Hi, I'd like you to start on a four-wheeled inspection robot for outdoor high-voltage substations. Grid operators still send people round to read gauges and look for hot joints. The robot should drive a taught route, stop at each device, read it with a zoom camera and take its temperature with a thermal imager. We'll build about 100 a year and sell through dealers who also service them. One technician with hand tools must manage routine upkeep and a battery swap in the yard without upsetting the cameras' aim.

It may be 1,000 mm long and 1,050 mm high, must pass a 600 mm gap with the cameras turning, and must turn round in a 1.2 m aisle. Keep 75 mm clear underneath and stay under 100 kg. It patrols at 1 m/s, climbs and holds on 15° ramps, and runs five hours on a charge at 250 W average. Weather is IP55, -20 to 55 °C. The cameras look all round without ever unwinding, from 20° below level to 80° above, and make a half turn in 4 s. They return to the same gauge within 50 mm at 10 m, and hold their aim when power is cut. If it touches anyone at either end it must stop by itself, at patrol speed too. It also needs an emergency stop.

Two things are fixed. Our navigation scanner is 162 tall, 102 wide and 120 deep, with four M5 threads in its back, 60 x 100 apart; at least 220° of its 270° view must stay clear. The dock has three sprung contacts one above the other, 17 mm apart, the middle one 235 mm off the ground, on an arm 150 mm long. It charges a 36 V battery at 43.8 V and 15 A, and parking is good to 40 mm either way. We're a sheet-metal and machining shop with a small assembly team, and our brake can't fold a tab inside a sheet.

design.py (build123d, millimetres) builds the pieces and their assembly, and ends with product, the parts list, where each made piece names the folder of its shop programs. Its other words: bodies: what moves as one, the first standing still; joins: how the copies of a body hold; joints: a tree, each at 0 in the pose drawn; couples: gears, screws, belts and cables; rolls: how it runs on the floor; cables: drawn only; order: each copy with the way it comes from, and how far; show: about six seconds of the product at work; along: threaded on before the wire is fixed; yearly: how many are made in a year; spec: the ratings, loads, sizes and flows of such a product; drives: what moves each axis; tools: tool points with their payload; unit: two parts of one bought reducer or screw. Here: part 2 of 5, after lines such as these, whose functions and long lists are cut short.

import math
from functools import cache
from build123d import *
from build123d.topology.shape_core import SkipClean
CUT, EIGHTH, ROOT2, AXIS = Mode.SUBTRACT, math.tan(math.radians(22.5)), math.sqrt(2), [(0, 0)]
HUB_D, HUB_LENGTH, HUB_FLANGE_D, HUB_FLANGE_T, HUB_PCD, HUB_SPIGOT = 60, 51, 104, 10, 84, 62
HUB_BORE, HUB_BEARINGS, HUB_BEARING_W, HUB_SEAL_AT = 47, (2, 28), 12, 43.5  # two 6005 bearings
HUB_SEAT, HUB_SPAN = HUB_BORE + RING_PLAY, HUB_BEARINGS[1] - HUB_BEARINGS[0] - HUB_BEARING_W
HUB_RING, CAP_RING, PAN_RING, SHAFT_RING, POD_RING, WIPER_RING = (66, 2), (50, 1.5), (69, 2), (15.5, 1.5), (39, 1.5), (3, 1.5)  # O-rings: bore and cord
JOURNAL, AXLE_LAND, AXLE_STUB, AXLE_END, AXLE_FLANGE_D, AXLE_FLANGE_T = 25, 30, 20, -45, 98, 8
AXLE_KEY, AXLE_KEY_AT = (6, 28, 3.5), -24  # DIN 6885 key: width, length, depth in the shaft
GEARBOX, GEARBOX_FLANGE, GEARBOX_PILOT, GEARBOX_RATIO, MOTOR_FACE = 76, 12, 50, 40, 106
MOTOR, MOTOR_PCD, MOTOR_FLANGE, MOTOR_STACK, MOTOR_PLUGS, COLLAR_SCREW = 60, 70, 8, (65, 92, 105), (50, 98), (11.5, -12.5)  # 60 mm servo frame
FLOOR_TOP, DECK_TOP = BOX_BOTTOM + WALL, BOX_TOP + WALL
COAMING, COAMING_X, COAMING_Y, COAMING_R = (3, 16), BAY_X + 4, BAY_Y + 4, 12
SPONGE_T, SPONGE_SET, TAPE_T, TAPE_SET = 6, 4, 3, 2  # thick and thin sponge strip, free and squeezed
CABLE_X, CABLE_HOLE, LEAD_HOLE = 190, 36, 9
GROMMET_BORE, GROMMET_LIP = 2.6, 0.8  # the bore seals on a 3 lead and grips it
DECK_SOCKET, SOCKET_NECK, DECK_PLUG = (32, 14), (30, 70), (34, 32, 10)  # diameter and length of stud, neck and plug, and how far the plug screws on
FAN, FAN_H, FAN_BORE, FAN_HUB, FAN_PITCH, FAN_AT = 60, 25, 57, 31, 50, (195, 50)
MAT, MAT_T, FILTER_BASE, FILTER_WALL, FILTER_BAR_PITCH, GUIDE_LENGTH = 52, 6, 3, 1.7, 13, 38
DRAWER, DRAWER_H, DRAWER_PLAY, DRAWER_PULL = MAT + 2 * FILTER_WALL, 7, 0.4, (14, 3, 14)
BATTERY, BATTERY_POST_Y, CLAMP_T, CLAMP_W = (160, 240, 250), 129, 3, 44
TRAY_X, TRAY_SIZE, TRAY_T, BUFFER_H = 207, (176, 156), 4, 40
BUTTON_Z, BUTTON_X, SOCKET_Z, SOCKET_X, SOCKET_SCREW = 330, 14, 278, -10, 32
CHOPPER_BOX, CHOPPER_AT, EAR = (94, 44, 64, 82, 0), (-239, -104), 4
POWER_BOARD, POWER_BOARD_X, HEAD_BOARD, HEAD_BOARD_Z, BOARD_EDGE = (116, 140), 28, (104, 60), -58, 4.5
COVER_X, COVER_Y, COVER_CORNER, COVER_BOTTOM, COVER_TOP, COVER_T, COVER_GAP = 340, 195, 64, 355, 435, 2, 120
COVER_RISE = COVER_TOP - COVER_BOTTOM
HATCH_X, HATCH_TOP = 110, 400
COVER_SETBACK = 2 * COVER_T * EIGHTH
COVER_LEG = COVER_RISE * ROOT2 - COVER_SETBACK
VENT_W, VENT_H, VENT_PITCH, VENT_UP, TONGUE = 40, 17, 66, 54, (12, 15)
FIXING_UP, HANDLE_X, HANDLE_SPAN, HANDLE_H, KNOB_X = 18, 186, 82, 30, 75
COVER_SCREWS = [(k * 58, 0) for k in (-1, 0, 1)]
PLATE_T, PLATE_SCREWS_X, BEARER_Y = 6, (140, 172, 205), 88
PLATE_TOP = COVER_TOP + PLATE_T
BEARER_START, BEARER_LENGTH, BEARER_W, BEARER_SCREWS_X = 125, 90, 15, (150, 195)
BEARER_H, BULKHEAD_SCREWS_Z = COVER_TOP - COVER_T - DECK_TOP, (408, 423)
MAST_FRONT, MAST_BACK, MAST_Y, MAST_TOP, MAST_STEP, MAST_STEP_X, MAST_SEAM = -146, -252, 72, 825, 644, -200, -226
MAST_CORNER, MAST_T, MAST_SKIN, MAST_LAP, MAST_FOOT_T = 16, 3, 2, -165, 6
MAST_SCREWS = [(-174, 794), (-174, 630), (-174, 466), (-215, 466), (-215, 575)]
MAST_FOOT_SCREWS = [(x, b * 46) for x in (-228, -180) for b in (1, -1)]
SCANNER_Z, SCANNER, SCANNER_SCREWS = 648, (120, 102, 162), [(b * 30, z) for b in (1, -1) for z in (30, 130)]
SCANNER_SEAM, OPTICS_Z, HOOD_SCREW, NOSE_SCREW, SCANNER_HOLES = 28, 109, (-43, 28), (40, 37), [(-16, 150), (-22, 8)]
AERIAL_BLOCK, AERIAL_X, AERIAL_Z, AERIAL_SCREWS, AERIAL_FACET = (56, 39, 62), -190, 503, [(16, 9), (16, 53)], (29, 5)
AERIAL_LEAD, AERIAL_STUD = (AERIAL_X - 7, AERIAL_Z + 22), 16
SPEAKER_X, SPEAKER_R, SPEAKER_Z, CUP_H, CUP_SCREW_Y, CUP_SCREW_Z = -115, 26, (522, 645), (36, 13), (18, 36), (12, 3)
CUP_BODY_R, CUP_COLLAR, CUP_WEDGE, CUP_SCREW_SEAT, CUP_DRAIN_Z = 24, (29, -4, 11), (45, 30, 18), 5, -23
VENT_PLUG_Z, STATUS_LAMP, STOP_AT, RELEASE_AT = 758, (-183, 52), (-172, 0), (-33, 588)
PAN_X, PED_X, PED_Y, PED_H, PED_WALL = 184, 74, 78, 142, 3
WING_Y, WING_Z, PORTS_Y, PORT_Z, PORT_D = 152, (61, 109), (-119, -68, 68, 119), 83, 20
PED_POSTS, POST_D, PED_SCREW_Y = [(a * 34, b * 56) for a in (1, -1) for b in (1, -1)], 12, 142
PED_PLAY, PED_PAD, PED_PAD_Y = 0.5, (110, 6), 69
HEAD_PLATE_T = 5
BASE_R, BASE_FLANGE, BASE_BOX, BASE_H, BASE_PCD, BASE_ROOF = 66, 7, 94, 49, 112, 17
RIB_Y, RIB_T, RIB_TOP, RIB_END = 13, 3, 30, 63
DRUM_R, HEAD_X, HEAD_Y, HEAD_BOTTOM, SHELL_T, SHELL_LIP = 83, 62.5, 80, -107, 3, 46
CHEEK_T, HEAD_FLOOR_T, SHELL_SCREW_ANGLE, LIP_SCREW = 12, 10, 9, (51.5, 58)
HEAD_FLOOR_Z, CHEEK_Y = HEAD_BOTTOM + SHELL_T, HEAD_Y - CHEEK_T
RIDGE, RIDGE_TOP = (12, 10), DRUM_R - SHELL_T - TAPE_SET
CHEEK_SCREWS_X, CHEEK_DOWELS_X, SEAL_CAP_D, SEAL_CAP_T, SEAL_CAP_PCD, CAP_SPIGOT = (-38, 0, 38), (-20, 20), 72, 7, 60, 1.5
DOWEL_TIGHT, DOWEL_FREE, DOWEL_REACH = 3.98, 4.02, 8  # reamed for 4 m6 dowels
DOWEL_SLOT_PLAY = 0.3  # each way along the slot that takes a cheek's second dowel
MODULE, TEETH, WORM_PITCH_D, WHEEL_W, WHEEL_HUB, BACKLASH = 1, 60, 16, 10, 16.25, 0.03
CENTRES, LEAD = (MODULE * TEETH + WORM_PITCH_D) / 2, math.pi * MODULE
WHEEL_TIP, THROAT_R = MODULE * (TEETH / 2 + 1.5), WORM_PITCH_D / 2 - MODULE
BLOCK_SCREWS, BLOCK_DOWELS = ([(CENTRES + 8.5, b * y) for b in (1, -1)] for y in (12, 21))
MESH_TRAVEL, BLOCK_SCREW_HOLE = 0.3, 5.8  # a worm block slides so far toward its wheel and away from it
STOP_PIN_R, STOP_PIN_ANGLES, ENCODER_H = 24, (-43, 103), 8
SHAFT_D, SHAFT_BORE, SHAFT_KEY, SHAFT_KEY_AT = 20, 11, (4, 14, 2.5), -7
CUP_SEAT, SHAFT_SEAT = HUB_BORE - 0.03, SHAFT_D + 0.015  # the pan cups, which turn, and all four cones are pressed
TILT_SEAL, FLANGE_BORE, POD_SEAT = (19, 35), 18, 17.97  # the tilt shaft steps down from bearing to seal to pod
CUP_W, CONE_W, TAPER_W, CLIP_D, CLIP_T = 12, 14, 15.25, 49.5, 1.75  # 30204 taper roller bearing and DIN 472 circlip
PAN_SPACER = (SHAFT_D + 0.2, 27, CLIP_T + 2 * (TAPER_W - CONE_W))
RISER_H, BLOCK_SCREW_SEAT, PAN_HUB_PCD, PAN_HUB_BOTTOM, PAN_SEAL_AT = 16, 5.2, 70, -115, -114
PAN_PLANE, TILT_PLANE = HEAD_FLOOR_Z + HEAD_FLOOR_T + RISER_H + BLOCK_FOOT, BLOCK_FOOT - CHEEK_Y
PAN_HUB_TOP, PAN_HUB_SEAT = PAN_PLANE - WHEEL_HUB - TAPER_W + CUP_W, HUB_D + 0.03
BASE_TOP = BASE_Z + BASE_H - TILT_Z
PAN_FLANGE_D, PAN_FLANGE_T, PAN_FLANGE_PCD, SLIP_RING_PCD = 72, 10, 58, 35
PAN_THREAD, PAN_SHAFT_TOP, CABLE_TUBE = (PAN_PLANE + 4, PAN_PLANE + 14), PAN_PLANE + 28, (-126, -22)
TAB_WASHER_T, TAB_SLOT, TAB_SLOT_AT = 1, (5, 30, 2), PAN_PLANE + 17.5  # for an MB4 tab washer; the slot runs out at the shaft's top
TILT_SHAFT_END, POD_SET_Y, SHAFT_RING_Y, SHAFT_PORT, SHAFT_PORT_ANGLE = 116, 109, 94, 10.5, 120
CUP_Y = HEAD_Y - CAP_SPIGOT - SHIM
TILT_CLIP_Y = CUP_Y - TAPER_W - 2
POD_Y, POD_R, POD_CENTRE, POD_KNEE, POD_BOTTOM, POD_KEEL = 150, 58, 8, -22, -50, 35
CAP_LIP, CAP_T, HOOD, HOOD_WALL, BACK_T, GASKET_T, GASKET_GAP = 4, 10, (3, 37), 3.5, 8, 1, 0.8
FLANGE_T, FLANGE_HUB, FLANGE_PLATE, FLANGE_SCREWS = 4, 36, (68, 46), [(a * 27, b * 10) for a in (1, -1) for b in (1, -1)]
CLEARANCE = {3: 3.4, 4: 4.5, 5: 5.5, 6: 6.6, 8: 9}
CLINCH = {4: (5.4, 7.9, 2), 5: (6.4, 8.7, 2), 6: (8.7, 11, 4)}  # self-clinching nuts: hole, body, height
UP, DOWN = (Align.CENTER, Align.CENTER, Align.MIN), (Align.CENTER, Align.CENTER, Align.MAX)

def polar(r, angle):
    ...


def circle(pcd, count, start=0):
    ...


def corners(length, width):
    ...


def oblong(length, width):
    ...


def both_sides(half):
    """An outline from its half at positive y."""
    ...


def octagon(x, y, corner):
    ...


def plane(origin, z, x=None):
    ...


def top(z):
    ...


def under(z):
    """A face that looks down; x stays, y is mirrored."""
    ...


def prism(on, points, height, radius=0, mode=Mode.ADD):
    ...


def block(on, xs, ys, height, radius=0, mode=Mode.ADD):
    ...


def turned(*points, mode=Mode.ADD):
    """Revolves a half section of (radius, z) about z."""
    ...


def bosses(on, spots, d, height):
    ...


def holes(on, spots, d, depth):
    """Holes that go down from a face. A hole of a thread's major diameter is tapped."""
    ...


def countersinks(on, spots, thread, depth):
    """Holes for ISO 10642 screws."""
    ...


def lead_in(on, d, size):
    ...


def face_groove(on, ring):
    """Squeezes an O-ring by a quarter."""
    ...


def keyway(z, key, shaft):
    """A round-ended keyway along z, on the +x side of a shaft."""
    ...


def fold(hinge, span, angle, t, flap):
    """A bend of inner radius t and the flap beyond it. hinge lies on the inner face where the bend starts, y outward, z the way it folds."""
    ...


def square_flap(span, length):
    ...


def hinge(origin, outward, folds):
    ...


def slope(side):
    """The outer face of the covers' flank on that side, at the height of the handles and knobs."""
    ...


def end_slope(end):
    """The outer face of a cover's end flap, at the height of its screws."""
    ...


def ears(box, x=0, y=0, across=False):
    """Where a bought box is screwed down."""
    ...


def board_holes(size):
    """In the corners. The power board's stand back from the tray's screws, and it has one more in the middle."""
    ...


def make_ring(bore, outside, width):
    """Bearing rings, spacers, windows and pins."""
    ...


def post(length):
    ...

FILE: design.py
def make_gearbox_output():
    with BuildPart() as sleeve:
        turned((AXLE_STUB / 2, -68), (16, -68), (16, -3), (AXLE_STUB / 2, -3))
        block(top(-68), (0, 12.8), (-AXLE_KEY[0] / 2, AXLE_KEY[0] / 2), 65, mode=CUT)
    return sleeve.part


def collar_seat():
    """Where the head of the screw bears that draws the slit collar shut round the motor's shaft."""
    return plane((COLLAR_SCREW[0], 4, COLLAR_SCREW[1]), (0, 1, 0), (1, 0, 0))


def make_gearbox_input():
    """From the motor's face, like the motor's own parts."""
    with BuildPart() as sleeve:
        turned((0, 17 - MOTOR_FACE), (12, 17 - MOTOR_FACE), (12, -19), (17, -19), (17, -6), (7, -6), (7, -31), (0, -31))
        block(top(-6), (0, 18), (-0.75, 0.75), -22, mode=CUT)
        holes(collar_seat(), AXIS, 4, 18)
        holes(collar_seat(), AXIS, CLEARANCE[4], 4)
        holes(collar_seat().offset(14), AXIS, 7.5, 14)
    return sleeve.part


def motor_case(start, end):
    with BuildPart() as case:
        prism(top(start), octagon(MOTOR / 2, MOTOR / 2, 17.5), end - start)
    return case.part


def motor_flank():
    """The side that carries the plugs; y runs down the motor."""
    return plane((0, MOTOR / 2, 0), (0, 1, 0), (1, 0, 0))


def make_motor_stator():
    with BuildPart() as stator:
        block(Plane.XY, (-MOTOR / 2, MOTOR / 2), (-MOTOR / 2, MOTOR / 2), MOTOR_FLANGE, radius=3)
        add(motor_case(MOTOR_FLANGE, MOTOR_STACK[0]))
        bosses(under(0), AXIS, GEARBOX_PILOT, 3)
        bosses(motor_flank(), [(0, -MOTOR_PLUGS[0])], 14, 10)
        holes(top(MOTOR_STACK[0]), AXIS, 14.1, MOTOR_STACK[0] + 3)
        holes(top(MOTOR_STACK[0]), AXIS, 31, MOTOR_STACK[0] - 11.9)
        holes(top(MOTOR_FLANGE), circle(MOTOR_PCD, 4, 45), CLEARANCE[5], MOTOR_FLANGE)
    return stator.part


def make_motor_brake():
    with BuildPart() as brake:
        add(motor_case(*MOTOR_STACK[:2]))
        holes(top(MOTOR_STACK[1]), AXIS, 10.1, MOTOR_STACK[1] - MOTOR_STACK[0])
    return brake.part


def make_motor_encoder():
    with BuildPart() as encoder:
        add(motor_case(*MOTOR_STACK[1:]))
        bosses(motor_flank(), [(0, -MOTOR_PLUGS[1])], 10, 10)
        holes(under(MOTOR_STACK[1]), AXIS, 10.1, 8)
    return encoder.part


def make_motor_rotor():
    with BuildPart() as rotor:
        end = MOTOR_STACK[0] - 0.1
        turned((0, -30), (7, -30), (7, 12), (15, 12), (15, end), (5, end), (5, MOTOR_STACK[1] + 7), (0, MOTOR_STACK[1] + 7))
    return rotor.part


# Bought units in the chassis

@cache
def make_box(box, fins=0):
    """A unit on a base with screw ears, and a row of plugs along one side."""
    length, width, height, pitch, _ = box
    body = pitch / 2 - 5
    with BuildPart() as unit:
        block(Plane.XY, (-length / 2, length / 2), (-width / 2, width / 2), EAR, radius=3)
        block(Plane.XY, (-body, body), (-width / 2 + 0.5, width / 2 - 0.5), height, radius=2)
        block(top(height), (4 - body, body - 4), (width / 2 - 11, width / 2), -8, mode=CUT)
        with Locations(*[(k * body / 2, width / 2 - 5.5, height - 8) for k in (-1, 0, 1)]):
            Box(body / 2 - 2, 8, 6, align=UP)
        if fins:
            with Locations(*[((k - (fins - 1) / 2) * 2 * body / (fins + 1), -7, height) for k in range(fins)]):
                Box(4, width - 14, 8, align=DOWN, mode=CUT)
        holes(top(EAR), ears(box), CLEARANCE[4], EAR)
    return unit.part


def make_battery():
    length, width, height = BATTERY
    with BuildPart() as pack:
        block(Plane.XY, (-length / 2, length / 2), (-width / 2, width / 2), height, radius=8)
        block(top(height), (-72, -37), (-18, 18), 18, radius=3)  # keyed plug
        bosses(top(height), [(-55, 60)], 22, 8)  # main switch
        for side in (1, -1):
            prism(Plane.XZ.offset(side * 95 - 6), [(side * x, height + z) for x, z in ((26, 0), (26, 22), (76, 22), (76, 0), (70, 0), (70, 16), (32, 16), (32, 0))], 12)
    return pack.part


def make_buffer():
    with BuildPart() as buffer:
        Cylinder(10, BUFFER_H, align=UP)
        holes(top(BUFFER_H), AXIS, 5, 9)
        holes(under(0), AXIS, 5, 9)
    return buffer.part


def make_grommet(hole, bore, panel, neck=0):
    with BuildPart() as grommet:
        r, lip = hole / 2, GROMMET_LIP
        turned((bore / 2, -3), (r - 1, -3), (r + lip, -0.8), (r + lip, 0), (r, 0), (r, panel), (r + 1.5, panel), (r + 1.5, panel + 2), (bore / 2, panel + 2))
        if neck:
            turned((bore / 2, panel), (r - 0.3, panel), (r - 0.3, neck - 3), (r - 2, neck), (bore / 2, neck))
    return grommet.part


def make_deck_socket():
    """Its flange lies on z = 0, and its neck stands up through the cover."""
    (stud, below), (neck, height) = DECK_SOCKET, SOCKET_NECK
    with BuildPart() as socket:
        turned((0, -below), (stud / 2, -below), (stud / 2, 0), (stud / 2 + 3, 0), (stud / 2 + 3, 3), (neck / 2, 3), (neck / 2, height), (0, height))
    return socket.part


def make_deck_plug():
    d, length, grip = DECK_PLUG
    with BuildPart() as plug:
        turned((0, 0), (SOCKET_NECK[0] / 2, 0), (SOCKET_NECK[0] / 2, -grip), (d / 2, -grip), (d / 2, length - grip - 2), (d / 2 - 2, length - grip), (0, length - grip))
    return plug.part


def fan_frame(height, bore):
    with BuildPart() as frame:
        prism(Plane.XY, oblong(FAN, FAN), height, radius=4)
        holes(top(height), AXIS, bore, height)
        holes(top(height), corners(FAN_PITCH, FAN_PITCH), 4.3, height)
    return frame.part


def make_fan():
    """It blows toward its struts, which lie on z = 0."""
    # The impeller is drawn as one with its frame, with flat blades
    with BuildPart() as fan:
        add(fan_frame(FAN_H, FAN_BORE))
        Cylinder(FAN_HUB / 2, FAN_H - 1, align=UP)
        with PolarLocations((FAN_BORE + FAN_HUB) / 4, 4, 45):
            Box((FAN_BORE - FAN_HUB) / 2 + 2, 3, 3, align=UP)
        with Locations(*[Rot(0, 0, 360 * k / 7) * Pos(FAN_HUB / 2 + 4, 0, 14) * Rot(50, 0, 0) for k in range(7)]):
            Box(14, 20, 1)
    return fan.part


def make_filter_holder():
    """Screwed on a fan. Its drawer slides in from -x, between two guides and under the bars that keep the mat down."""
    inner, half, room = DRAWER / 2 + DRAWER_PLAY, GUIDE_LENGTH / 2, DRAWER_H + DRAWER_PLAY
    with BuildPart() as holder:
        add(fan_frame(FILTER_BASE, MAT))
        face = top(FILTER_BASE)
        countersinks(face, corners(FAN_PITCH, FAN_PITCH), 4, FILTER_BASE)
        for b in (1, -1):
            block(face, (-half, half), sorted((b * inner, b * FAN / 2)), room + FILTER_WALL)
        block(face, (DRAWER / 2, FAN / 2), (-half, half), room)
        with Locations(*[(k * FILTER_BAR_PITCH, 0, FILTER_BASE + room) for k in (-1, 0, 1)]):
            Box(FILTER_WALL, FAN, FILTER_WALL, align=UP)
    return holder.part


def make_filter_drawer():
    """Carries a filter mat. Its pull ends just behind the bulkhead, which keeps it in; with the bulkhead off it is drawn out over the battery bay."""
    (width, thick, height), end = DRAWER_PULL, BEARER_START + DRAWER_PLAY - FAN_AT[0]
    with BuildPart() as drawer:
        prism(Plane.XY, oblong(DRAWER, DRAWER), DRAWER_H, radius=2)
        block(Plane.XY, (end, -MAT / 2), (-width / 2, width / 2), thick)
        block(Plane.XY, (end, end + thick), (-width / 2, width / 2), height)
        prism(top(FILTER_WALL), oblong(MAT, MAT), DRAWER_H, mode=CUT)
        holes(top(FILTER_WALL), AXIS, MAT - 2, FILTER_WALL)
        with Locations(*[(k * FILTER_BAR_PITCH, 0) for k in (-1, 0, 1)]):
            Box(FILTER_WALL, MAT, FILTER_WALL, align=UP)
    return drawer.part


def make_fan_gasket():
    return fan_frame(GASKET_T, FAN_BORE - 3)


def bay_frame(width, height):
    """A frame round the battery bay."""
    with BuildPart() as frame:
        for grow, mode in ((width / 2, Mode.ADD), (-width / 2, CUT)):
            x, y = COAMING_X + grow, COAMING_Y + grow
            block(Plane.XY, (-x, x), (-y, y), height, radius=COAMING_R + grow, mode=mode)
    return frame.part


def make_hatch_coaming():
    """Keeps rain out of the bay."""
    # The weld that closes the gap between its ends is not drawn
    with BuildPart() as coaming:
        add(bay_frame(*COAMING))
        block(Plane.XY, (0, 2 * COAMING_X), (-0.25, 0.25), COAMING[1], mode=CUT)
    return coaming.part


def make_hatch_seal():
    return bay_frame(10, -SPONGE_T)


@cache
def make_panel_unit(d, collar, collar_h, depth):
    """A button, lamp or sensor that goes through a panel, whose face is z = 0."""
    with BuildPart() as unit:
        turned((0, -depth), (d / 2, -depth), (d / 2, 0), (collar / 2, 0), (collar / 2, 0.6 * collar_h), (0.42 * collar, collar_h), (0, collar_h))
    return unit.part


def make_stop_head():
    with BuildPart() as head:
        turned((0, 11), (11, 11), (11, 20), (20, 26), (20, 35), (16, 39), (0, 39))
    return head.part


def make_charge_socket():
    with BuildPart() as socket:
        block(Plane.XY, (-18, 18), (-40, 40), 26, radius=4)
        bosses(under(0), AXIS, 17, 14)
        spots = [(0, b * SOCKET_SCREW) for b in (1, -1)]
        holes(top(26), spots, CLEARANCE[4], 26)
        holes(top(26), spots, 8, 18)
    return socket.part


def make_socket_latch():
    with BuildPart() as latch:
        with BuildSketch(plane((18, 10, 13), (1, 0, 0), (0, 1, 0))):
            SlotOverall(44, 14)
        extrude(amount=2)
        bosses(plane((20, 10, 13), (1, 0, 0), (0, 1, 0)), AXIS, 12, 5)
    return latch.part


# Covers

def cover_top(inset=0):
    """The corners of an end cover's top, from its right inner end round to its left."""
    rise = COVER_RISE + inset
    x, y, corner = COVER_X - rise, COVER_Y - rise, COVER_CORNER - rise * (2 - ROOT2)
    return both_sides([(COVER_GAP, -y), (x - corner, -y), (x, corner - y)])


def plate_screws():
    return [(x, b * BEARER_Y) for x in PLATE_SCREWS_X for b in (1, -1)]


def arch(on, width, height):
    with BuildSketch(on) as shape:
        with BuildLine():
            ThreePointArc((-width / 2, 0), (0, height), (width / 2, 0))
            Line((width / 2, 0), (-width / 2, 0))
        make_face()
    return shape.sketch


def cover_hinges():
    """Where each flap's bend starts, half its length, and the places of its vents."""
    points = [Vector(*p, COVER_TOP - COVER_T) for p in cover_top(COVER_SETBACK)]
    return [(plane((a + b) / 2, (0, 0, -1), (b - a).normalized()), (b - a).length / 2, vents) for a, b, vents in zip(points, points[1:], ((), (0,), (-1, 0, 1), (0,), ()))]


def vent_sills():
    """The middle of each vent's lower edge: y up the flap, z into the cover."""
    return [start.location * Pos(0, 0, COVER_T) * Rot(45, 0, 0) * Pos(place * VENT_PITCH, COVER_LEG - VENT_UP, -COVER_T) * Rot(0, 0, 180) for start, _, vents in cover_hinges() for place in vents]


def make_end_cover():
    """A top and five flaps."""
    spread = (COVER_LEG + COVER_T) / ROOT2 * EIGHTH
    with BuildPart() as cover:
        prism(top(COVER_TOP), cover_top(COVER_SETBACK), -COVER_T)
        for k, (start, half, _) in enumerate(cover_hinges()):
            low, high = -half + 0.2 * (k > 0), half - 0.2 * (k < 4)
            fold(start, (low, high), 45, COVER_T, [(low, 0), (high, 0), (high + spread * (k < 4), COVER_LEG), (low - spread * (k > 0), COVER_LEG)])
        for sill in map(Plane, vent_sills()):
            extrude(arch(sill, VENT_W, VENT_H), amount=COVER_T, dir=-sill.z_dir, mode=CUT)
        for side in (1, -1):
            holes(slope(side), [(HANDLE_X + a * HANDLE_SPAN / 2, 0) for a in (1, -1)], 7.5, COVER_T)
        holes(end_slope(1), COVER_SCREWS, 5.2, COVER_T)
        holes(top(COVER_TOP), plate_screws(), 6.5, COVER_T)
        holes(top(COVER_TOP), [(CABLE_X, 0)], CABLE_HOLE, COVER_T)
    return cover.part


def make_vent_tongue():
    """Runs in level from a vent's sill and sheds the rain."""
    # The brake can't fold a tab inside a sheet, so the tongue is welded in
    span, (foot, reach) = (-VENT_W / 2, VENT_W / 2), TONGUE
    with BuildPart() as tongue:
        block(Plane.XY, span, (-foot, -COVER_SETBACK), COVER_T)
        fold(hinge((0, -COVER_SETBACK, COVER_T), (0, 1, 0), (0, 0, 1)), span, 45, COVER_T, square_flap(span, reach - COVER_SETBACK))
    return tongue.part


def make_hatch():
    setback, rise = COVER_SETBACK, HATCH_TOP - COVER_BOTTOM
    half, span = COVER_Y - rise - setback, (-HATCH_X, HATCH_X)
    with BuildPart() as hatch:
        block(top(HATCH_TOP), span, (-half, half), -COVER_T)
        for side in (1, -1):
            fold(hinge((0, side * half, HATCH_TOP - COVER_T), (0, side, 0), (0, 0, -1)), span, 45, COVER_T, square_flap(span, rise * ROOT2 - setback))
            holes(slope(side), [(a * KNOB_X, 0) for a in (1, -1)], 7.5, COVER_T)
    return hatch.part


def make_handle():
    half = HANDLE_SPAN / 2
    with BuildPart() as handle:
        with BuildLine(Plane.XZ) as bow:
            Spline((-half, 5), (-0.62 * half, HANDLE_H - 9), (0, HANDLE_H - 4), (0.62 * half, HANDLE_H - 9), (half, 5), tangents=((0.45, 1), (0.45, -1)))
        with BuildSketch(plane(bow.wire() @ 0, bow.wire() % 0, (0, 1, 0))):
            Ellipse(7.5, 4)
        sweep(path=bow.wire())
        feet = [(a * half, 0) for a in (1, -1)]
        bosses(Plane.XY, feet, 17, 9)
        holes(top(HANDLE_H), feet, CLEARANCE[6], HANDLE_H)
        holes(top(HANDLE_H), feet, 11, HANDLE_H - 6)
    return handle.part


def make_star_knob():
    with BuildPart() as knob:
        with BuildSketch(top(11)) as star:
            Circle(20)
            with Locations(*circle(54, 5, 18)):
                Circle(12, mode=CUT)
            fillet(star.vertices(), 2.5)
        extrude(amount=11)
        chamfer(knob.faces().sort_by(Axis.Z)[-1].edges(), 1.2)
        turned((0, -12), (3, -12), (3, 0), (7.5, 0), (8.5, 11), (0, 11))
    return knob.part


def make_bearer():
    """Stands on the deck and carries a mounting plate."""
    with BuildPart() as bar:
        block(Plane.XY, (BEARER_START, BEARER_START + BEARER_LENGTH), (-BEARER_W / 2, BEARER_W / 2), BEARER_H)
        holes(top(BEARER_H), [(x, 0) for x in PLATE_SCREWS_X], 5, 10)
        holes(under(0), [(x, 0) for x in BEARER_SCREWS_X], 5, 10)
        holes(plane((BEARER_START, 0, -DECK_TOP), (-1, 0, 0), (0, -1, 0)), [(0, z) for z in BULKHEAD_SCREWS_Z], 4, 7)
    return bar.part


def make_bulkhead():
    """Closes an end cover toward the hatch, and comes off for the filters; y is the height."""
    low, high = DECK_TOP + 0.3, COVER_TOP - COVER_T - 0.5
    reach = COVER_Y + COVER_BOTTOM - COVER_T * ROOT2 - 1
    with BuildPart() as wall:
        prism(Plane.XY, [(a * y, z) for a, y, z in ((1, reach - low - 4, low), (1, reach - low - 4, low + 4), (1, reach - high, high), (-1, reach - high, high), (-1, reach - low - 4, low + 4), (-1, reach - low - 4, low))], COVER_T)
        holes(top(COVER_T), [(b * BEARER_Y, z) for b in (1, -1) for z in BULKHEAD_SCREWS_Z], CLEARANCE[4], COVER_T)
    return wall.part


def make_clamp_plate():
    with BuildPart() as plate:
        block(Plane.XY, (-14, 14), (BULKHEAD_SCREWS_Z[0] - 7, BULKHEAD_SCREWS_Z[1] + 7), COVER_T, radius=2)
        holes(top(COVER_T), [(0, z) for z in BULKHEAD_SCREWS_Z], CLEARANCE[4], COVER_T)
    return plate.part


def mounting_plate(screws, thread):
    with BuildPart() as plate:
        prism(Plane.XY, cover_top(), PLATE_T, radius=2)
        countersinks(top(PLATE_T), plate_screws(), 5, PLATE_T)
        countersinks(under(0), screws, thread, PLATE_T)
        holes(top(PLATE_T), [(CABLE_X, 0)], CABLE_HOLE, PLATE_T)
    return plate.part


def make_pedestal_plate():
    return mounting_plate([(PAN_X + x, y) for x, y in PED_POSTS], 6)


def make_mast_plate():
    return mounting_plate([(-x, y) for x, y in MAST_FOOT_SCREWS], 6)


# Mast

def mast_channel(x, way, half, t, corner, height, side):
    """A face at x, a corner face each side, and two sides with the outline `side` in (x, z); way is where the sides point."""
    setback = 2 * t * EIGHTH
    flat, leg, start = half - corner - setback, corner * ROOT2 - 2 * setback, x + way * (corner + setback)
    with BuildPart() as channel:
        block(Plane.YZ.offset(x), (-flat, flat), height, way * t)
        for b in (1, -1):
            up = -b * way
            span = sorted(up * z for z in height)
            face = fold(hinge((x + way * t, b * flat, 0), (0, b, 0), (way, 0, 0)), span, 45, t, square_flap(span, leg))
            fold(Plane(face.location * Pos(0, leg, 0)), span, 45, t, [(up * z, way * (u - start)) for u, z in [(start, height[0]), *side, (start, height[1])]])
    return channel.part


def mast_side(b, y=MAST_Y):
    return plane((0, b * y, 0), (0, b, 0), (-b, 0, 0))


def aerial_screws():
    return [(AERIAL_X + x, AERIAL_Z + z) for x, z in AERIAL_SCREWS]


def make_mast_back():
    high, shoulder = MAST_TOP - MAST_T, MAST_STEP
    with BuildPart() as back:
        add(mast_channel(MAST_BACK, 1, MAST_Y - MAST_SKIN, MAST_T, MAST_CORNER, (PLATE_TOP, shoulder),
                         [(MAST_LAP, PLATE_TOP), (MAST_LAP, high), (MAST_STEP_X, high), (MAST_STEP_X, shoulder)]))
        for b in (1, -1):
            holes(mast_side(b, MAST_Y - MAST_SKIN), [(-b * x, z) for x, z in MAST_SCREWS + aerial_screws()], CLINCH[4][0], MAST_T)
            holes(mast_side(b, MAST_Y - MAST_SKIN), [(-b * AERIAL_LEAD[0], AERIAL_LEAD[1])], LEAD_HOLE, MAST_T)
        holes(Plane.YZ.offset(MAST_BACK + MAST_T), [RELEASE_AT], 22.3, MAST_T)
    return back.part


def speaker_screws(k):
    """Those of the lower cup, or of the upper."""
    return [(b * CUP_SCREW_Y[k], SPEAKER_Z[k] + (2 * k - 1) * CUP_SCREW_Z[k]) for b in (1, -1)]


def make_mast_front():
    high = MAST_TOP - MAST_T - 0.3
    with BuildPart() as front:
        add(mast_channel(MAST_FRONT, -1, MAST_Y, MAST_SKIN, MAST_CORNER, (PLATE_TOP + 0.3, high),
                         [(MAST_SEAM, PLATE_TOP + 0.3), (MAST_SEAM, MAST_STEP), (MAST_STEP_X, MAST_STEP), (MAST_STEP_X, high)]))
        for b in (1, -1):
            holes(mast_side(b), [(-b * x, z) for x, z in MAST_SCREWS + aerial_screws()], CLEARANCE[4], MAST_SKIN)
            holes(mast_side(b), [(-b * AERIAL_LEAD[0], AERIAL_LEAD[1])], LEAD_HOLE, MAST_SKIN)
        face = Plane.YZ.offset(MAST_FRONT)
        holes(face, speaker_screws(0), 3.9, MAST_SKIN)
        holes(face, speaker_screws(1), CLINCH[4][0], MAST_SKIN)
        holes(face, [(0, VENT_PLUG_Z)], 8.2, MAST_SKIN)
        holes(face, [(0, SPEAKER_Z[0] - CUP_SCREW_Z[0])], LEAD_HOLE, MAST_SKIN)
    return front.part


def mast_room(front):
    """The inside of the mast's back, as far as x = front."""
    inset = MAST_T + 0.2
    x, y, corner = MAST_BACK + inset, MAST_Y - MAST_SKIN - inset, MAST_CORNER - inset * (2 - ROOT2) + 0.4
    return both_sides([(x, y - corner), (x + corner, y), (front, y)])


def make_mast_foot():
    with BuildPart() as foot:
        prism(top(PLATE_TOP), mast_room(MAST_LAP), MAST_FOOT_T)
        holes(top(PLATE_TOP + MAST_FOOT_T), MAST_FOOT_SCREWS, 6, MAST_FOOT_T)
        holes(top(PLATE_TOP + MAST_FOOT_T), [(-CABLE_X, 0)], CABLE_HOLE, MAST_FOOT_T)
    return foot.part


def make_scanner_bracket():
    """Shelf, upright and the mast's cap in one Z."""
    t, half = MAST_T, MAST_Y - MAST_SKIN - MAST_T - 0.2
    low, high, span = MAST_STEP + t, MAST_TOP - 2 * t, (-half, half)
    with BuildPart() as bracket:
        face = Plane.YZ.offset(MAST_STEP_X + t)
        block(face, span, (low, high), -t)
        fold(hinge((MAST_STEP_X, 0, low), (0, 0, -1), (-1, 0, 0)), span, 90, t, [(y, MAST_STEP_X - t - x) for x, y in mast_room(MAST_STEP_X - t)])
        reach = MAST_FRONT - MAST_STEP_X - 2 * t
        cap = both_sides([(0, half), (t, MAST_Y), (reach - MAST_CORNER, MAST_Y), (reach, MAST_Y - MAST_CORNER)])
        fold(hinge((MAST_STEP_X + t, 0, high), (0, 0, 1), (1, 0, 0)), span, 90, t, [(y, s) for s, y in cap])
        holes(face, [(y, SCANNER_Z + z) for y, z in SCANNER_SCREWS], CLEARANCE[5], t)
        holes(face, [(0, SCANNER_Z + 40)], 30, t)
        holes(top(MAST_TOP), [STATUS_LAMP], 8.2, t)
        holes(top(MAST_TOP), [STOP_AT], 22.3, t)
    return bracket.part


def scanner_plan(on, inset=0):
    """A round nose on a square back, which lies on x = 0."""
    length, width, _ = SCANNER
    r = width / 2 - inset
    with BuildSketch(on) as plan:
        with Locations((width / 2 - length, 0)):
            Circle(r)
            Rectangle(length - width / 2 - inset, 2 * r, align=(Align.MIN, Align.CENTER))
    return plan.sketch


def scanner_mouth(inset):
    """The opening for the optics, seen from the side."""
    with BuildSketch(Plane.XZ) as mouth:
        with Locations((-SCANNER[0] - 10, OPTICS_Z)):
            RectangleRounded(2 * (SCANNER[0] - 26 - inset), 90 - 2 * inset, 22 - inset / 2)
    return mouth.sketch


def scanner_body():
    with BuildPart() as body:
        extrude(scanner_plan(Plane.XY), amount=SCANNER[2])
        fillet(body.faces().sort_by(Axis.Z)[-1].edges(), 3)
    return body.part


def make_scanner_case():
    with BuildPart() as case:
        add(scanner_body())
        split(bisect_by=Plane.YZ.offset(-SCANNER_SEAM), keep=Keep.BOTTOM)
        extrude(scanner_mouth(0), amount=SCANNER[1], both=True, mode=CUT)
    return case.part


def make_scanner_back():
    with BuildPart() as back:
        add(scanner_body())
        split(bisect_by=Plane.YZ.offset(-SCANNER_SEAM))
        chamfer(back.faces().sort_by(Axis.X)[0].edges(), 0.6)
        holes(Plane.YZ, SCANNER_SCREWS, 5, 10)
        bosses(Plane.YZ, [(0, 40)], 16, 14)  # M12 plug
        for b in (1, -1):
            holes(mast_side(b, SCANNER[1] / 2), [(-b * x, z) for x, z in SCANNER_HOLES], 4.2, 5)
    return back.part


def sunk_heads(on, spots, d):
    """The heads of a bought unit's own screws, in their counterbores."""
    holes(on.offset(1), spots, 1.5 * d, 3.5)
    bosses(on.offset(-2.5), spots, d, 2)
    holes(on, spots, 0.4 * d, 2)


def make_scanner_window():
    with BuildPart() as hood:
        extrude(scanner_plan(Plane.XY, 1), amount=SCANNER[2])
        extrude(scanner_mouth(17), amount=SCANNER[1], both=True, mode=CUT)
        with Locations((SCANNER[1] / 2 - SCANNER[0], 0, OPTICS_Z)):
            Cone(38, 31, 60)
        extrude(scanner_mouth(0), amount=SCANNER[1], both=True, mode=Mode.INTERSECT)
        r = SCANNER[1] / 2 - 1
        for b in (1, -1):
            sunk_heads(mast_side(b, r), [(-b * HOOD_SCREW[0], OPTICS_Z + a * HOOD_SCREW[1]) for a in (1, -1)], 6)
            x, y = polar(r, 180 + b * NOSE_SCREW[0])
            sunk_heads(plane((x + SCANNER[1] / 2 - SCANNER[0], y, OPTICS_Z), (x, y, 0), (0, 0, 1)), corners(2 * NOSE_SCREW[1], 0), 4)
    return hood.part


def aerial_block(side):
    """On the mast's side: x forward, y up, z outward; side mirrors x."""
    length, depth, height = AERIAL_BLOCK
    spots = [(side * x, y) for x, y in AERIAL_SCREWS]
    with BuildPart() as holder:
        block(Plane.XY, (-length / 2, length / 2), (0, height), depth)
        chamfer(holder.edges().filter_by(Axis.Y).group_by(Axis.Z)[-1], 5)
        prism(Plane.YZ.offset(-length / 2), [(0, depth), (AERIAL_FACET[0], depth), (0, depth - AERIAL_FACET[1])], length, mode=CUT)
        block(Plane.XY, sorted((side * 8, -side * 23)), (5, height - 10), depth - 7, radius=3, mode=CUT)
        holes(top(depth), spots, CLEARANCE[4], depth)
        holes(top(depth), spots, 8, depth - 5)
        holes(plane((-side * 7, height, 20), (0, 1, 0), (1, 0, 0)), AXIS, 10.5, 10)
    return holder.part


def make_right_aerial_block():
    return aerial_block(1)


def make_left_aerial_block():
    return aerial_block(-1)


def make_aerial_foot():
    with BuildPart() as foot:
        turned((0, -AERIAL_STUD), (5, -AERIAL_STUD), (5, 0), (14, 0), (14, 2), (9, 3), (9, 14), (5, 15), (2.5, 35), (0, 35))
    return foot.part


def make_aerial_whip():
    with BuildPart() as whip:
        turned((0, 35), (1.2, 35), *[(r, 38 + 3.5 * k) for k, r in enumerate((1.2, 4) * 4)], (1.2, 66), (1.2, 189), (3, 190), (3, 195), (0, 197))
    return whip.part


def make_speaker():
    height = SPEAKER_Z[1] - SPEAKER_Z[0]
    with BuildPart() as speaker:
        Cylinder(SPEAKER_R, height, align=UP)
        with Locations((0, 0, 18)):
            Torus(SPEAKER_R - 0.5, 3)
        for k in range(2, 22):
            turned((SPEAKER_R - 0.8, 17 + 4.4 * k), (SPEAKER_R + 1, 15.5 + 4.4 * k), (SPEAKER_R + 1, 18.5 + 4.4 * k), mode=CUT)
    return speaker.part


def cup_back(k):
    """The face of a speaker cup that lies on the mast, at the height of its screws. A cup goes down from the speaker's end at z = 0."""
    return plane((MAST_FRONT - SPEAKER_X, 0, -CUP_SCREW_Z[k]), (-1, 0, 0), (0, 1, 0))

def make_lower_speaker_cup():
    collar, low, high = CUP_COLLAR
    with BuildPart() as cup:
        turned((0, -CUP_H[0]), (CUP_BODY_R, -CUP_H[0]), (CUP_BODY_R, low), (collar, low), (collar, high), (0, high))
        block(top(-CUP_H[0]), (MAST_FRONT - SPEAKER_X, 0), (-CUP_BODY_R, CUP_BODY_R), CUP_H[0] + low)
        holes(top(high), AXIS, 2 * SPEAKER_R + 0.5, high)
        holes(Plane.XY, AXIS, 26, 3.5 - CUP_DRAIN_Z)
        holes(mast_side(1, CUP_BODY_R), [(0, CUP_DRAIN_Z)], 6, 2 * CUP_BODY_R)
        holes(cup_back(0), corners(2 * CUP_SCREW_Y[0], 0), 2.8, 16)
        holes(cup_back(0), AXIS, 13, 24)
    return cup.part


def make_upper_speaker_cup():
    back, (wide, reach, nose), spots = MAST_FRONT - SPEAKER_X, CUP_WEDGE, corners(2 * CUP_SCREW_Y[1], 0)
    with BuildPart() as cup:
        prism(top(-CUP_H[1]), both_sides([(back, wide), (reach, nose)]), CUP_H[1] + 7, radius=2)
        holes(top(7), AXIS, 2 * SPEAKER_R + 0.5, 7)
        holes(cup_back(1), spots, CLEARANCE[4], CUP_SCREW_SEAT)
        holes(cup_back(1).offset(-CUP_SCREW_SEAT), spots, 8, reach - back)
    return cup.part


# Pedestal

def pedestal_body(inset):
    y, wing, low, high = PED_Y - inset, WING_Y - inset, WING_Z[0] + inset, WING_Z[1] - inset
    half = [(y, inset), (y, low), (wing, low), (wing, high), (y, high), (y, PED_H - PED_PLAY - inset)]
    with BuildPart() as solid:
        prism(Plane.YZ.offset(-10), [*half, *((-u, z) for u, z in reversed(half))], PED_X - inset + 10, radius=0 if inset else 3)
        if not inset:
            fillet(solid.faces().sort_by(Axis.X)[-1].edges(), 2.5)
    return solid.part


def pedestal_half():
    """From the pan axis toward +x; its roof and floor are notched round two posts, and two sponge strips press it down."""
    with BuildPart() as shell:
        add(pedestal_body(0))
        add(pedestal_body(PED_WALL), mode=CUT)
        bosses(Plane.YZ, [(b * PED_SCREW_Y, PORT_Z) for b in (1, -1)], 15, PED_X - 1)
        split(bisect_by=Plane.YZ.offset(0.1))
        x, y = (size + POST_D / 2 + 0.3 for size in PED_POSTS[0])
        for z in (0, PED_H - PED_PLAY - PED_WALL):
            prism(top(z), both_sides([(-1, y), (x, y), (x, 42), (64, 42)]), PED_WALL, mode=CUT)
        with Locations(*[(0, b * PED_PAD_Y, PED_H - TAPE_SET) for b in (1, -1)]):
            Box(PED_PAD[0] + 2, PED_PAD[1] + 1, TAPE_SET, align=UP, mode=CUT)
    return shell.part


def make_pedestal_front():
    with BuildPart() as shell:
        add(pedestal_half())
        holes(Plane.YZ.offset(PED_X), [(y, PORT_Z) for y in PORTS_Y], PORT_D + 0.4, PED_WALL)
        holes(plane((0, 0, PORT_Z), (-1, 0, 0), (0, 1, 0)), [(b * PED_SCREW_Y, 0) for b in (1, -1)], 2.8, 15)
    return shell.part


def make_pedestal_rear():
    with BuildPart() as shell:
        add(pedestal_half())
        spots = [(b * PED_SCREW_Y, PORT_Z) for b in (1, -1)]
        holes(Plane.YZ.offset(PED_X), spots, 3.9, PED_X)
        holes(Plane.YZ.offset(PED_X), spots, 8.5, PED_X - 5)
    return shell.part


def make_sonar_face():
    return make_ring(0, 16, 1)


def make_pedestal_post():
    return post(PED_H)


def make_head_plate():
    with BuildPart() as plate:
        block(Plane.XY, (2 - PED_X, PED_X - 2), (2 - PED_Y, PED_Y - 2), HEAD_PLATE_T, radius=14)
        face = top(HEAD_PLATE_T)
        countersinks(face, PED_POSTS, 6, HEAD_PLATE_T)
        holes(face, circle(BASE_PCD, 4), CLEARANCE[6], HEAD_PLATE_T)
        holes(face, AXIS, 40, HEAD_PLATE_T)
    return plate.part


# Head

def make_head_base():
    half = BASE_BOX / 2
    with BuildPart() as base:
        with BuildSketch(top(BASE_FLANGE)) as plan:
            RectangleRounded(BASE_BOX, BASE_BOX, 12)
            for turn in (0, 90):
                with Locations(*[Rot(0, 0, turn) * Pos(0, b * RIB_Y) for b in (1, -1)]):
                    Rectangle(2 * RIB_END, RIB_T)
            roots = [v for v in plan.vertices() if abs(max(abs(v.X), abs(v.Y)) - half) < 0.01 and min(abs(v.X), abs(v.Y)) < RIB_Y + RIB_T]
            fillet(roots, 5.2)  # the cutter's radius at the ribs' roots
        extrude(amount=RIB_TOP - BASE_FLANGE)
        for turn in range(0, 360, 90):
            prism(Plane(Rot(0, 0, turn) * Plane.XZ.offset(-30).location), [(half, RIB_TOP), (RIB_END, BASE_FLANGE + 1), (RIB_END + 1, RIB_TOP)], 60, mode=CUT)
        block(top(BASE_FLANGE), (-half, half), (-half, half), BASE_H - BASE_FLANGE, radius=12)
        Cylinder(BASE_R, BASE_FLANGE, align=UP)
        block(Plane.XY, (5 - half, half - 5), (5 - half, half - 5), BASE_H - BASE_ROOF, radius=10, mode=CUT)
        holes(top(BASE_H), AXIS, PAN_FLANGE_D + 0.1, PAN_FLANGE_T)
        lead_in(top(BASE_H), PAN_FLANGE_D + 0.1, 1)
        holes(top(BASE_H), AXIS, 48, BASE_ROOF)
        holes(top(BASE_H), circle(PAN_FLANGE_PCD, 4, 45), CLEARANCE[5], BASE_ROOF)
        holes(top(BASE_FLANGE), circle(BASE_PCD, 4), CLEARANCE[6], BASE_FLANGE)
    return base.part


def make_pan_shaft():
    r, bore, low, flange = SHAFT_D / 2, SHAFT_BORE / 2, BASE_TOP - PAN_FLANGE_T, PAN_FLANGE_D / 2
    shoulder = PAN_HUB_TOP - CUP_W - CLIP_T - TAPER_W
    with BuildPart() as shaft:
        turned((bore, low), (flange - 0.5, low), (flange, low + 0.5), (flange, BASE_TOP), (12.5, BASE_TOP), (12.5, shoulder - 1.5), (12, shoulder), (SHAFT_SEAT / 2, shoulder),
               (SHAFT_SEAT / 2, PAN_THREAD[0] - 1), (r, PAN_THREAD[0]), (r, PAN_THREAD[1] - 0.8), (r - 0.8, PAN_THREAD[1]), (9, PAN_THREAD[1]), (9, PAN_SHAFT_TOP - 0.5), (8.5, PAN_SHAFT_TOP), (bore, PAN_SHAFT_TOP))
        add(Pos(0, 0, low + (PAN_FLANGE_T - 2.8) / 2) * make_ring(PAN_RING[0], PAN_FLANGE_D + 1, 2.8), mode=CUT)
        keyway(PAN_PLANE + SHAFT_KEY_AT, SHAFT_KEY, SHAFT_D)
        keyway(TAB_SLOT_AT, TAB_SLOT, SHAFT_D)
        holes(top(BASE_TOP), circle(PAN_FLANGE_PCD, 4, 45), 5, PAN_FLANGE_T)
        holes(under(low), circle(SLIP_RING_PCD, 3), 3, 6.5)
    return shaft.part


def make_pan_hub():
    r, bore, groove, flange = HUB_D / 2, CUP_SEAT / 2, PAN_HUB_TOP - CUP_W, HEAD_FLOOR_Z - 6
    with BuildPart() as hub:
        turned((bore + 0.5, PAN_HUB_BOTTOM), (r, PAN_HUB_BOTTOM), (r, flange), (41, flange), (41, HEAD_FLOOR_Z), (r, HEAD_FLOOR_Z), (r, PAN_HUB_TOP - 0.5), (r - 0.5, PAN_HUB_TOP),
               (bore + 0.5, PAN_HUB_TOP), (bore, PAN_HUB_TOP - 0.5), (bore, groove), (CLIP_D / 2, groove), (CLIP_D / 2, groove - 1.85), (bore, groove - 1.85), (bore, PAN_HUB_BOTTOM + 0.5))
        holes(top(HEAD_FLOOR_Z), circle(PAN_HUB_PCD, 4, 45), CLEARANCE[5], 6)
    return hub.part


def make_pan_spacer():
    """Between the cones, so that the forces of press and lock nut pass no roller. It is ground to each hub's measure, for 0.02 of preload."""
    return make_ring(*PAN_SPACER)


def lip_screws():
    return corners(2 * LIP_SCREW[0], 2 * LIP_SCREW[1])


def make_head_floor():
    """In each edge a round hole places the cheek by one dowel, and a slot levels it by the other."""
    half, (hole_x, slot_x) = HEAD_X - SHELL_T - 3.5, CHEEK_DOWELS_X
    with BuildPart() as floor:
        block(Plane.XY, (-half, half), (-CHEEK_Y, CHEEK_Y), HEAD_FLOOR_T)
        face = top(HEAD_FLOOR_T)
        holes(face, AXIS, PAN_HUB_SEAT, HEAD_FLOOR_T)
        lead_in(under(0), PAN_HUB_SEAT, 0.5)
        holes(face, circle(PAN_HUB_PCD, 4, 45), 5, HEAD_FLOOR_T)
        holes(face, lip_screws(), 3, HEAD_FLOOR_T)
        holes(face, [(-x, y) for x, y in BLOCK_SCREWS], BLOCK_SCREW_HOLE, HEAD_FLOOR_T)
        holes(face, [(-x, y) for x, y in BLOCK_DOWELS], DOWEL_TIGHT, HEAD_FLOOR_T)
        holes(under(0), [(-x, y) for x, y in BLOCK_SCREWS], 10, BLOCK_SCREW_SEAT)
        for b in (1, -1):
            holes(mast_side(b, CHEEK_Y), [(x, HEAD_FLOOR_T / 2) for x in CHEEK_SCREWS_X], 4, 9)
            holes(mast_side(b, CHEEK_Y), [(-b * hole_x, HEAD_FLOOR_T / 2)], DOWEL_FREE, DOWEL_REACH + 1)
            with BuildSketch(mast_side(b, CHEEK_Y)):
                with Locations((-b * slot_x, HEAD_FLOOR_T / 2)):
                    SlotCenterToCenter(2 * DOWEL_SLOT_PLAY, DOWEL_FREE)
            extrude(amount=-DOWEL_REACH - 1, mode=CUT)
    return floor.part


def make_worm_riser():
    with BuildPart() as riser:
        block(Plane.XY, (CENTRES - 6, CENTRES + 18), (-27, 27), RISER_H)
        holes(top(RISER_H), BLOCK_SCREWS, BLOCK_SCREW_HOLE, RISER_H)
        holes(top(RISER_H), BLOCK_DOWELS, 4.2, RISER_H)
    return riser.part


def head_outline(on, inset):
    """The drum on its box, seen along the tilt axis. Its bottom rises no higher than the cheeks' does."""
    half, low, edge = HEAD_X - inset, HEAD_BOTTOM + min(inset, SHELL_T + 0.1), 5 - inset * (2 - ROOT2)
    with BuildSketch(on) as shape:
        Circle(DRUM_R - inset)
        Polygon((half, 0), (-half, 0), (-half, low + edge), (edge - half, low), (half - edge, low), (half, low + edge), align=None)
        if inset:
            fillet([v for v in shape.vertices() if -70 < v.Y < -40], 5.4 + inset)
    return shape.sketch


def drum_face(a, r, z):
    """Square to the drum, beside its top seam."""
    x, y = polar(1, 90 - a * SHELL_SCREW_ANGLE)
    return plane((r * x, r * y, z), (x, y, 0), (0, 0, 1))


def make_head_shell():
    """Half of the housing, cut from a profile: x forward, y up. The joint of its lip faces down, and drains and vents the head."""
    with BuildPart() as shell:
        extrude(head_outline(top(-HEAD_Y), 0), amount=2 * HEAD_Y)
        extrude(head_outline(top(-HEAD_Y), SHELL_T), amount=2 * HEAD_Y, mode=CUT)
        prism(top(-HEAD_Y), [(0.1, 90), (-90, 90), (-90, -120), (SHELL_LIP, -120), (SHELL_LIP, -90), (0.1, -90)], 2 * HEAD_Y, mode=CUT)
        countersinks(drum_face(1, DRUM_R, 0), [(b * (HEAD_Y - CHEEK_T / 2), 0) for b in (1, -1)], 3, SHELL_T + 0.5)
        countersinks(plane((LIP_SCREW[0], HEAD_BOTTOM, 0), (0, -1, 0), (0, 0, 1)), [(b * LIP_SCREW[1], 0) for b in (1, -1)], 3, SHELL_T)
    return shell.part


def make_name_plate():
    with BuildPart() as plate:
        block(Plane.XY, (-33, 33), (-13, 13), 1, radius=1.5)
    return plate.part


def cheek_dowels():
    return [(x, HEAD_FLOOR_Z + HEAD_FLOOR_T / 2) for x in CHEEK_DOWELS_X]


def cheek():
    """Its inner face lies on z = 0, with a rebate round it for the shells' seal."""
    with BuildPart() as side:
        extrude(head_outline(Plane.XY, SHELL_T + TAPE_SET), amount=TAPE_T)
        extrude(head_outline(top(TAPE_T), SHELL_T + 0.1), amount=CHEEK_T - TAPE_T)
        face = top(CHEEK_T)
        holes(face, AXIS, HUB_SEAT, CHEEK_T)
        lead_in(face, HUB_SEAT, 0.5)
        lead_in(under(0), HUB_SEAT, 0.5)
        holes(face, cheek_dowels(), DOWEL_TIGHT, CHEEK_T)
        face_groove(face, CAP_RING)
        countersinks(face, [(0, RIDGE_TOP - RIDGE[1] / 2)], 4, CHEEK_T)
        holes(face, circle(SEAL_CAP_PCD, 4, 45), 4, 8)
        countersinks(face, [(x, HEAD_FLOOR_Z + HEAD_FLOOR_T / 2) for x in CHEEK_SCREWS_X], 4, CHEEK_T)
        for a in (1, -1):
            holes(drum_face(a, DRUM_R - SHELL_T - 0.1, CHEEK_T / 2), AXIS, 3, 8)
    return side.part


def make_cheek_seal():
    with BuildPart() as seal:
        extrude(head_outline(Plane.XY, SHELL_T + TAPE_SET - TAPE_T), amount=TAPE_T)
        extrude(head_outline(Plane.XY, SHELL_T + TAPE_SET), amount=TAPE_T, mode=CUT)
        block(Plane.XY, (-HEAD_X, HEAD_X), (HEAD_BOTTOM, HEAD_FLOOR_Z + 4), TAPE_T, mode=CUT)
    return seal.part


def make_ridge_bar():
    """Ties the cheeks' tops together, and carries the seal under the shells' seam."""
    width, height = RIDGE
    with BuildPart() as bar:
        Box(width, 2 * CHEEK_Y, height, align=DOWN)
        for b in (1, -1):
            holes(mast_side(b, CHEEK_Y), [(0, -height / 2)], 4, 9)
    return bar.part


def make_drive_cheek():
    with BuildPart() as side:
        add(cheek())
        holes(top(CHEEK_T), BLOCK_SCREWS, BLOCK_SCREW_HOLE, CHEEK_T)
        holes(top(CHEEK_T), BLOCK_DOWELS, DOWEL_TIGHT, CHEEK_T)
    return side.part


def make_board_cheek():
    with BuildPart() as side:
        add(cheek())
        holes(under(0), [(x, y - HEAD_BOARD_Z) for x, y in board_holes(HEAD_BOARD)], 3, 8)
    return side.part


def make_seal_cap():
    """Its spigot centres it in the cheek and, through the shim, holds the bearing's cup."""
    r, bore, spigot = SEAL_CAP_D / 2, TILT_SEAL[1] / 2, HUB_BORE / 2 - 0.02
    with BuildPart() as cap:
        turned((bore, 0.5 - CAP_SPIGOT), (bore + 0.5, -CAP_SPIGOT), (spigot - 0.3, -CAP_SPIGOT), (spigot, 0.3 - CAP_SPIGOT), (spigot, 0),
               (r, 0), (r, SEAL_CAP_T - 0.5), (r - 0.5, SEAL_CAP_T), (bore, SEAL_CAP_T))
        countersinks(top(SEAL_CAP_T), circle(SEAL_CAP_PCD, 4, 45), 4, SEAL_CAP_T)
    return cap.part


def tilt_shaft_end():
    """From a bearing's seat outward. The cone passes clear over the seal's track, and the seal over the pod's seat."""
    seat, track, pod, bore, flange = SHAFT_SEAT / 2, TILT_SEAL[0] / 2, POD_SEAT / 2, SHAFT_BORE / 2, POD_Y - POD_R - FLANGE_T
    return [(seat, CUP_Y - 1), (track, CUP_Y + 0.5), (track, flange - 2), (pod, flange - 0.5), (pod, TILT_SHAFT_END - 1), (pod - 0.4, TILT_SHAFT_END), (bore + 1, TILT_SHAFT_END), (bore, TILT_SHAFT_END - 1)]


def make_tilt_shaft():
    """z along the tilt axis; the keyway and the flats face +x, which is the pods' rear."""
    r, collar, clip = SHAFT_SEAT / 2, TILT_PLANE + WHEEL_W / 2, TILT_CLIP_Y
    with BuildPart() as shaft:
        turned(*[(radius, -z) for radius, z in reversed(tilt_shaft_end())], (r, collar), (12.5, collar), (12.5, collar + 6), (r, collar + 6),
               (r, clip - 1.3), (9.5, clip - 1.3), (9.5, clip), (r, clip),  # DIN 471 groove
               *tilt_shaft_end())
        keyway(TILT_PLANE + SHAFT_KEY_AT, SHAFT_KEY, SHAFT_D)
        for b in (1, -1):
            block(top(b * POD_SET_Y - 4), (FLANGE_BORE / 2 - 1, r + 1), (-r, r), 8, mode=CUT)
            add(Pos(0, 0, b * SHAFT_RING_Y - 1) * make_ring(SHAFT_RING[0], SHAFT_D + 1, 2), mode=CUT)
        holes(plane((*polar(r, SHAFT_PORT_ANGLE), 0), polar(1, SHAFT_PORT_ANGLE)), AXIS, SHAFT_PORT, r - 1)
    return shaft.part


def make_port_bush():
    with BuildPart() as bush:
        r = SHAFT_PORT / 2
        turned((r - 1, -4.5), (r - 0.05, -4.5), (r - 0.05, 0), (r + 1, 0), (r + 1, 1.5), (r - 1, 1.5))
    return bush.part


def throat_shift(z):
    """How much further out the tooth gaps lie at z from the wheel's middle, as they wrap round the worm."""
    return math.hypot(WORM_PITCH_D / 2, z) - WORM_PITCH_D / 2


def tooth_gap(z):
    """A section of the gap beside the tooth on +x, between involute flanks of 20 degrees."""
    pitch, shift = MODULE * TEETH / 2, throat_shift(z)
    base, root, middle = pitch * math.cos(math.radians(20)), pitch - 1.25 * MODULE + shift, 180 / TEETH + math.degrees(2 * z / WORM_PITCH_D / TEETH)
    roll = lambda r: math.tan(math.acos(base / r)) - math.acos(base / r)
    half = lambda r: math.degrees(groove_width(WORM_PITCH_D / 2 - shift) / 2 / pitch - roll(pitch) + roll(r))
    left, right = ([polar(r, middle + side * half(r)) for r in (root, (root + WHEEL_TIP) / 2, WHEEL_TIP + 0.1)] for side in (1, -1))
    with BuildSketch(top(z)) as gap:
        with BuildLine():
            ThreePointArc(*right)
            Line(right[2], left[2])
            ThreePointArc(*reversed(left))
            Line(left[0], right[0])
        make_face()
    return gap.sketch


def wheel_blank():
    half, bore = WHEEL_W / 2, SHAFT_D / 2 + 0.02
    with BuildPart() as blank:
        turned((bore + 0.5, -WHEEL_HUB), (15, -WHEEL_HUB), (15, -half), (WHEEL_TIP, -half), (WHEEL_TIP, half), (bore + 0.5, half), (bore, half - 0.5), (bore, 0.5 - WHEEL_HUB))
        Torus(CENTRES, THROAT_R, mode=CUT)
    return blank.part


def make_worm_wheel():
    """Throated, so that the worm bears on each tooth along a line."""
    with BuildPart() as gap:
        loft([tooth_gap(k * (WHEEL_W / 4 + 0.1)) for k in range(-2, 3)])
    with BuildPart() as wheel:
        add(wheel_blank())
        block(top(WHEEL_W / 2), (0, 11.8), (-SHAFT_KEY[0] / 2, SHAFT_KEY[0] / 2), -WHEEL_HUB - WHEEL_W / 2, mode=CUT)
        holes(top(WHEEL_W / 2), [polar(STOP_PIN_R, a) for a in STOP_PIN_ANGLES], DOWEL_TIGHT, WHEEL_W)
        with PolarLocations(0, TEETH):
            add(gap.part, mode=CUT)
    return wheel.part


def groove_width(r):
    return LEAD / 2 + BACKLASH + 2 * (r - WORM_PITCH_D / 2) * math.tan(math.radians(20))
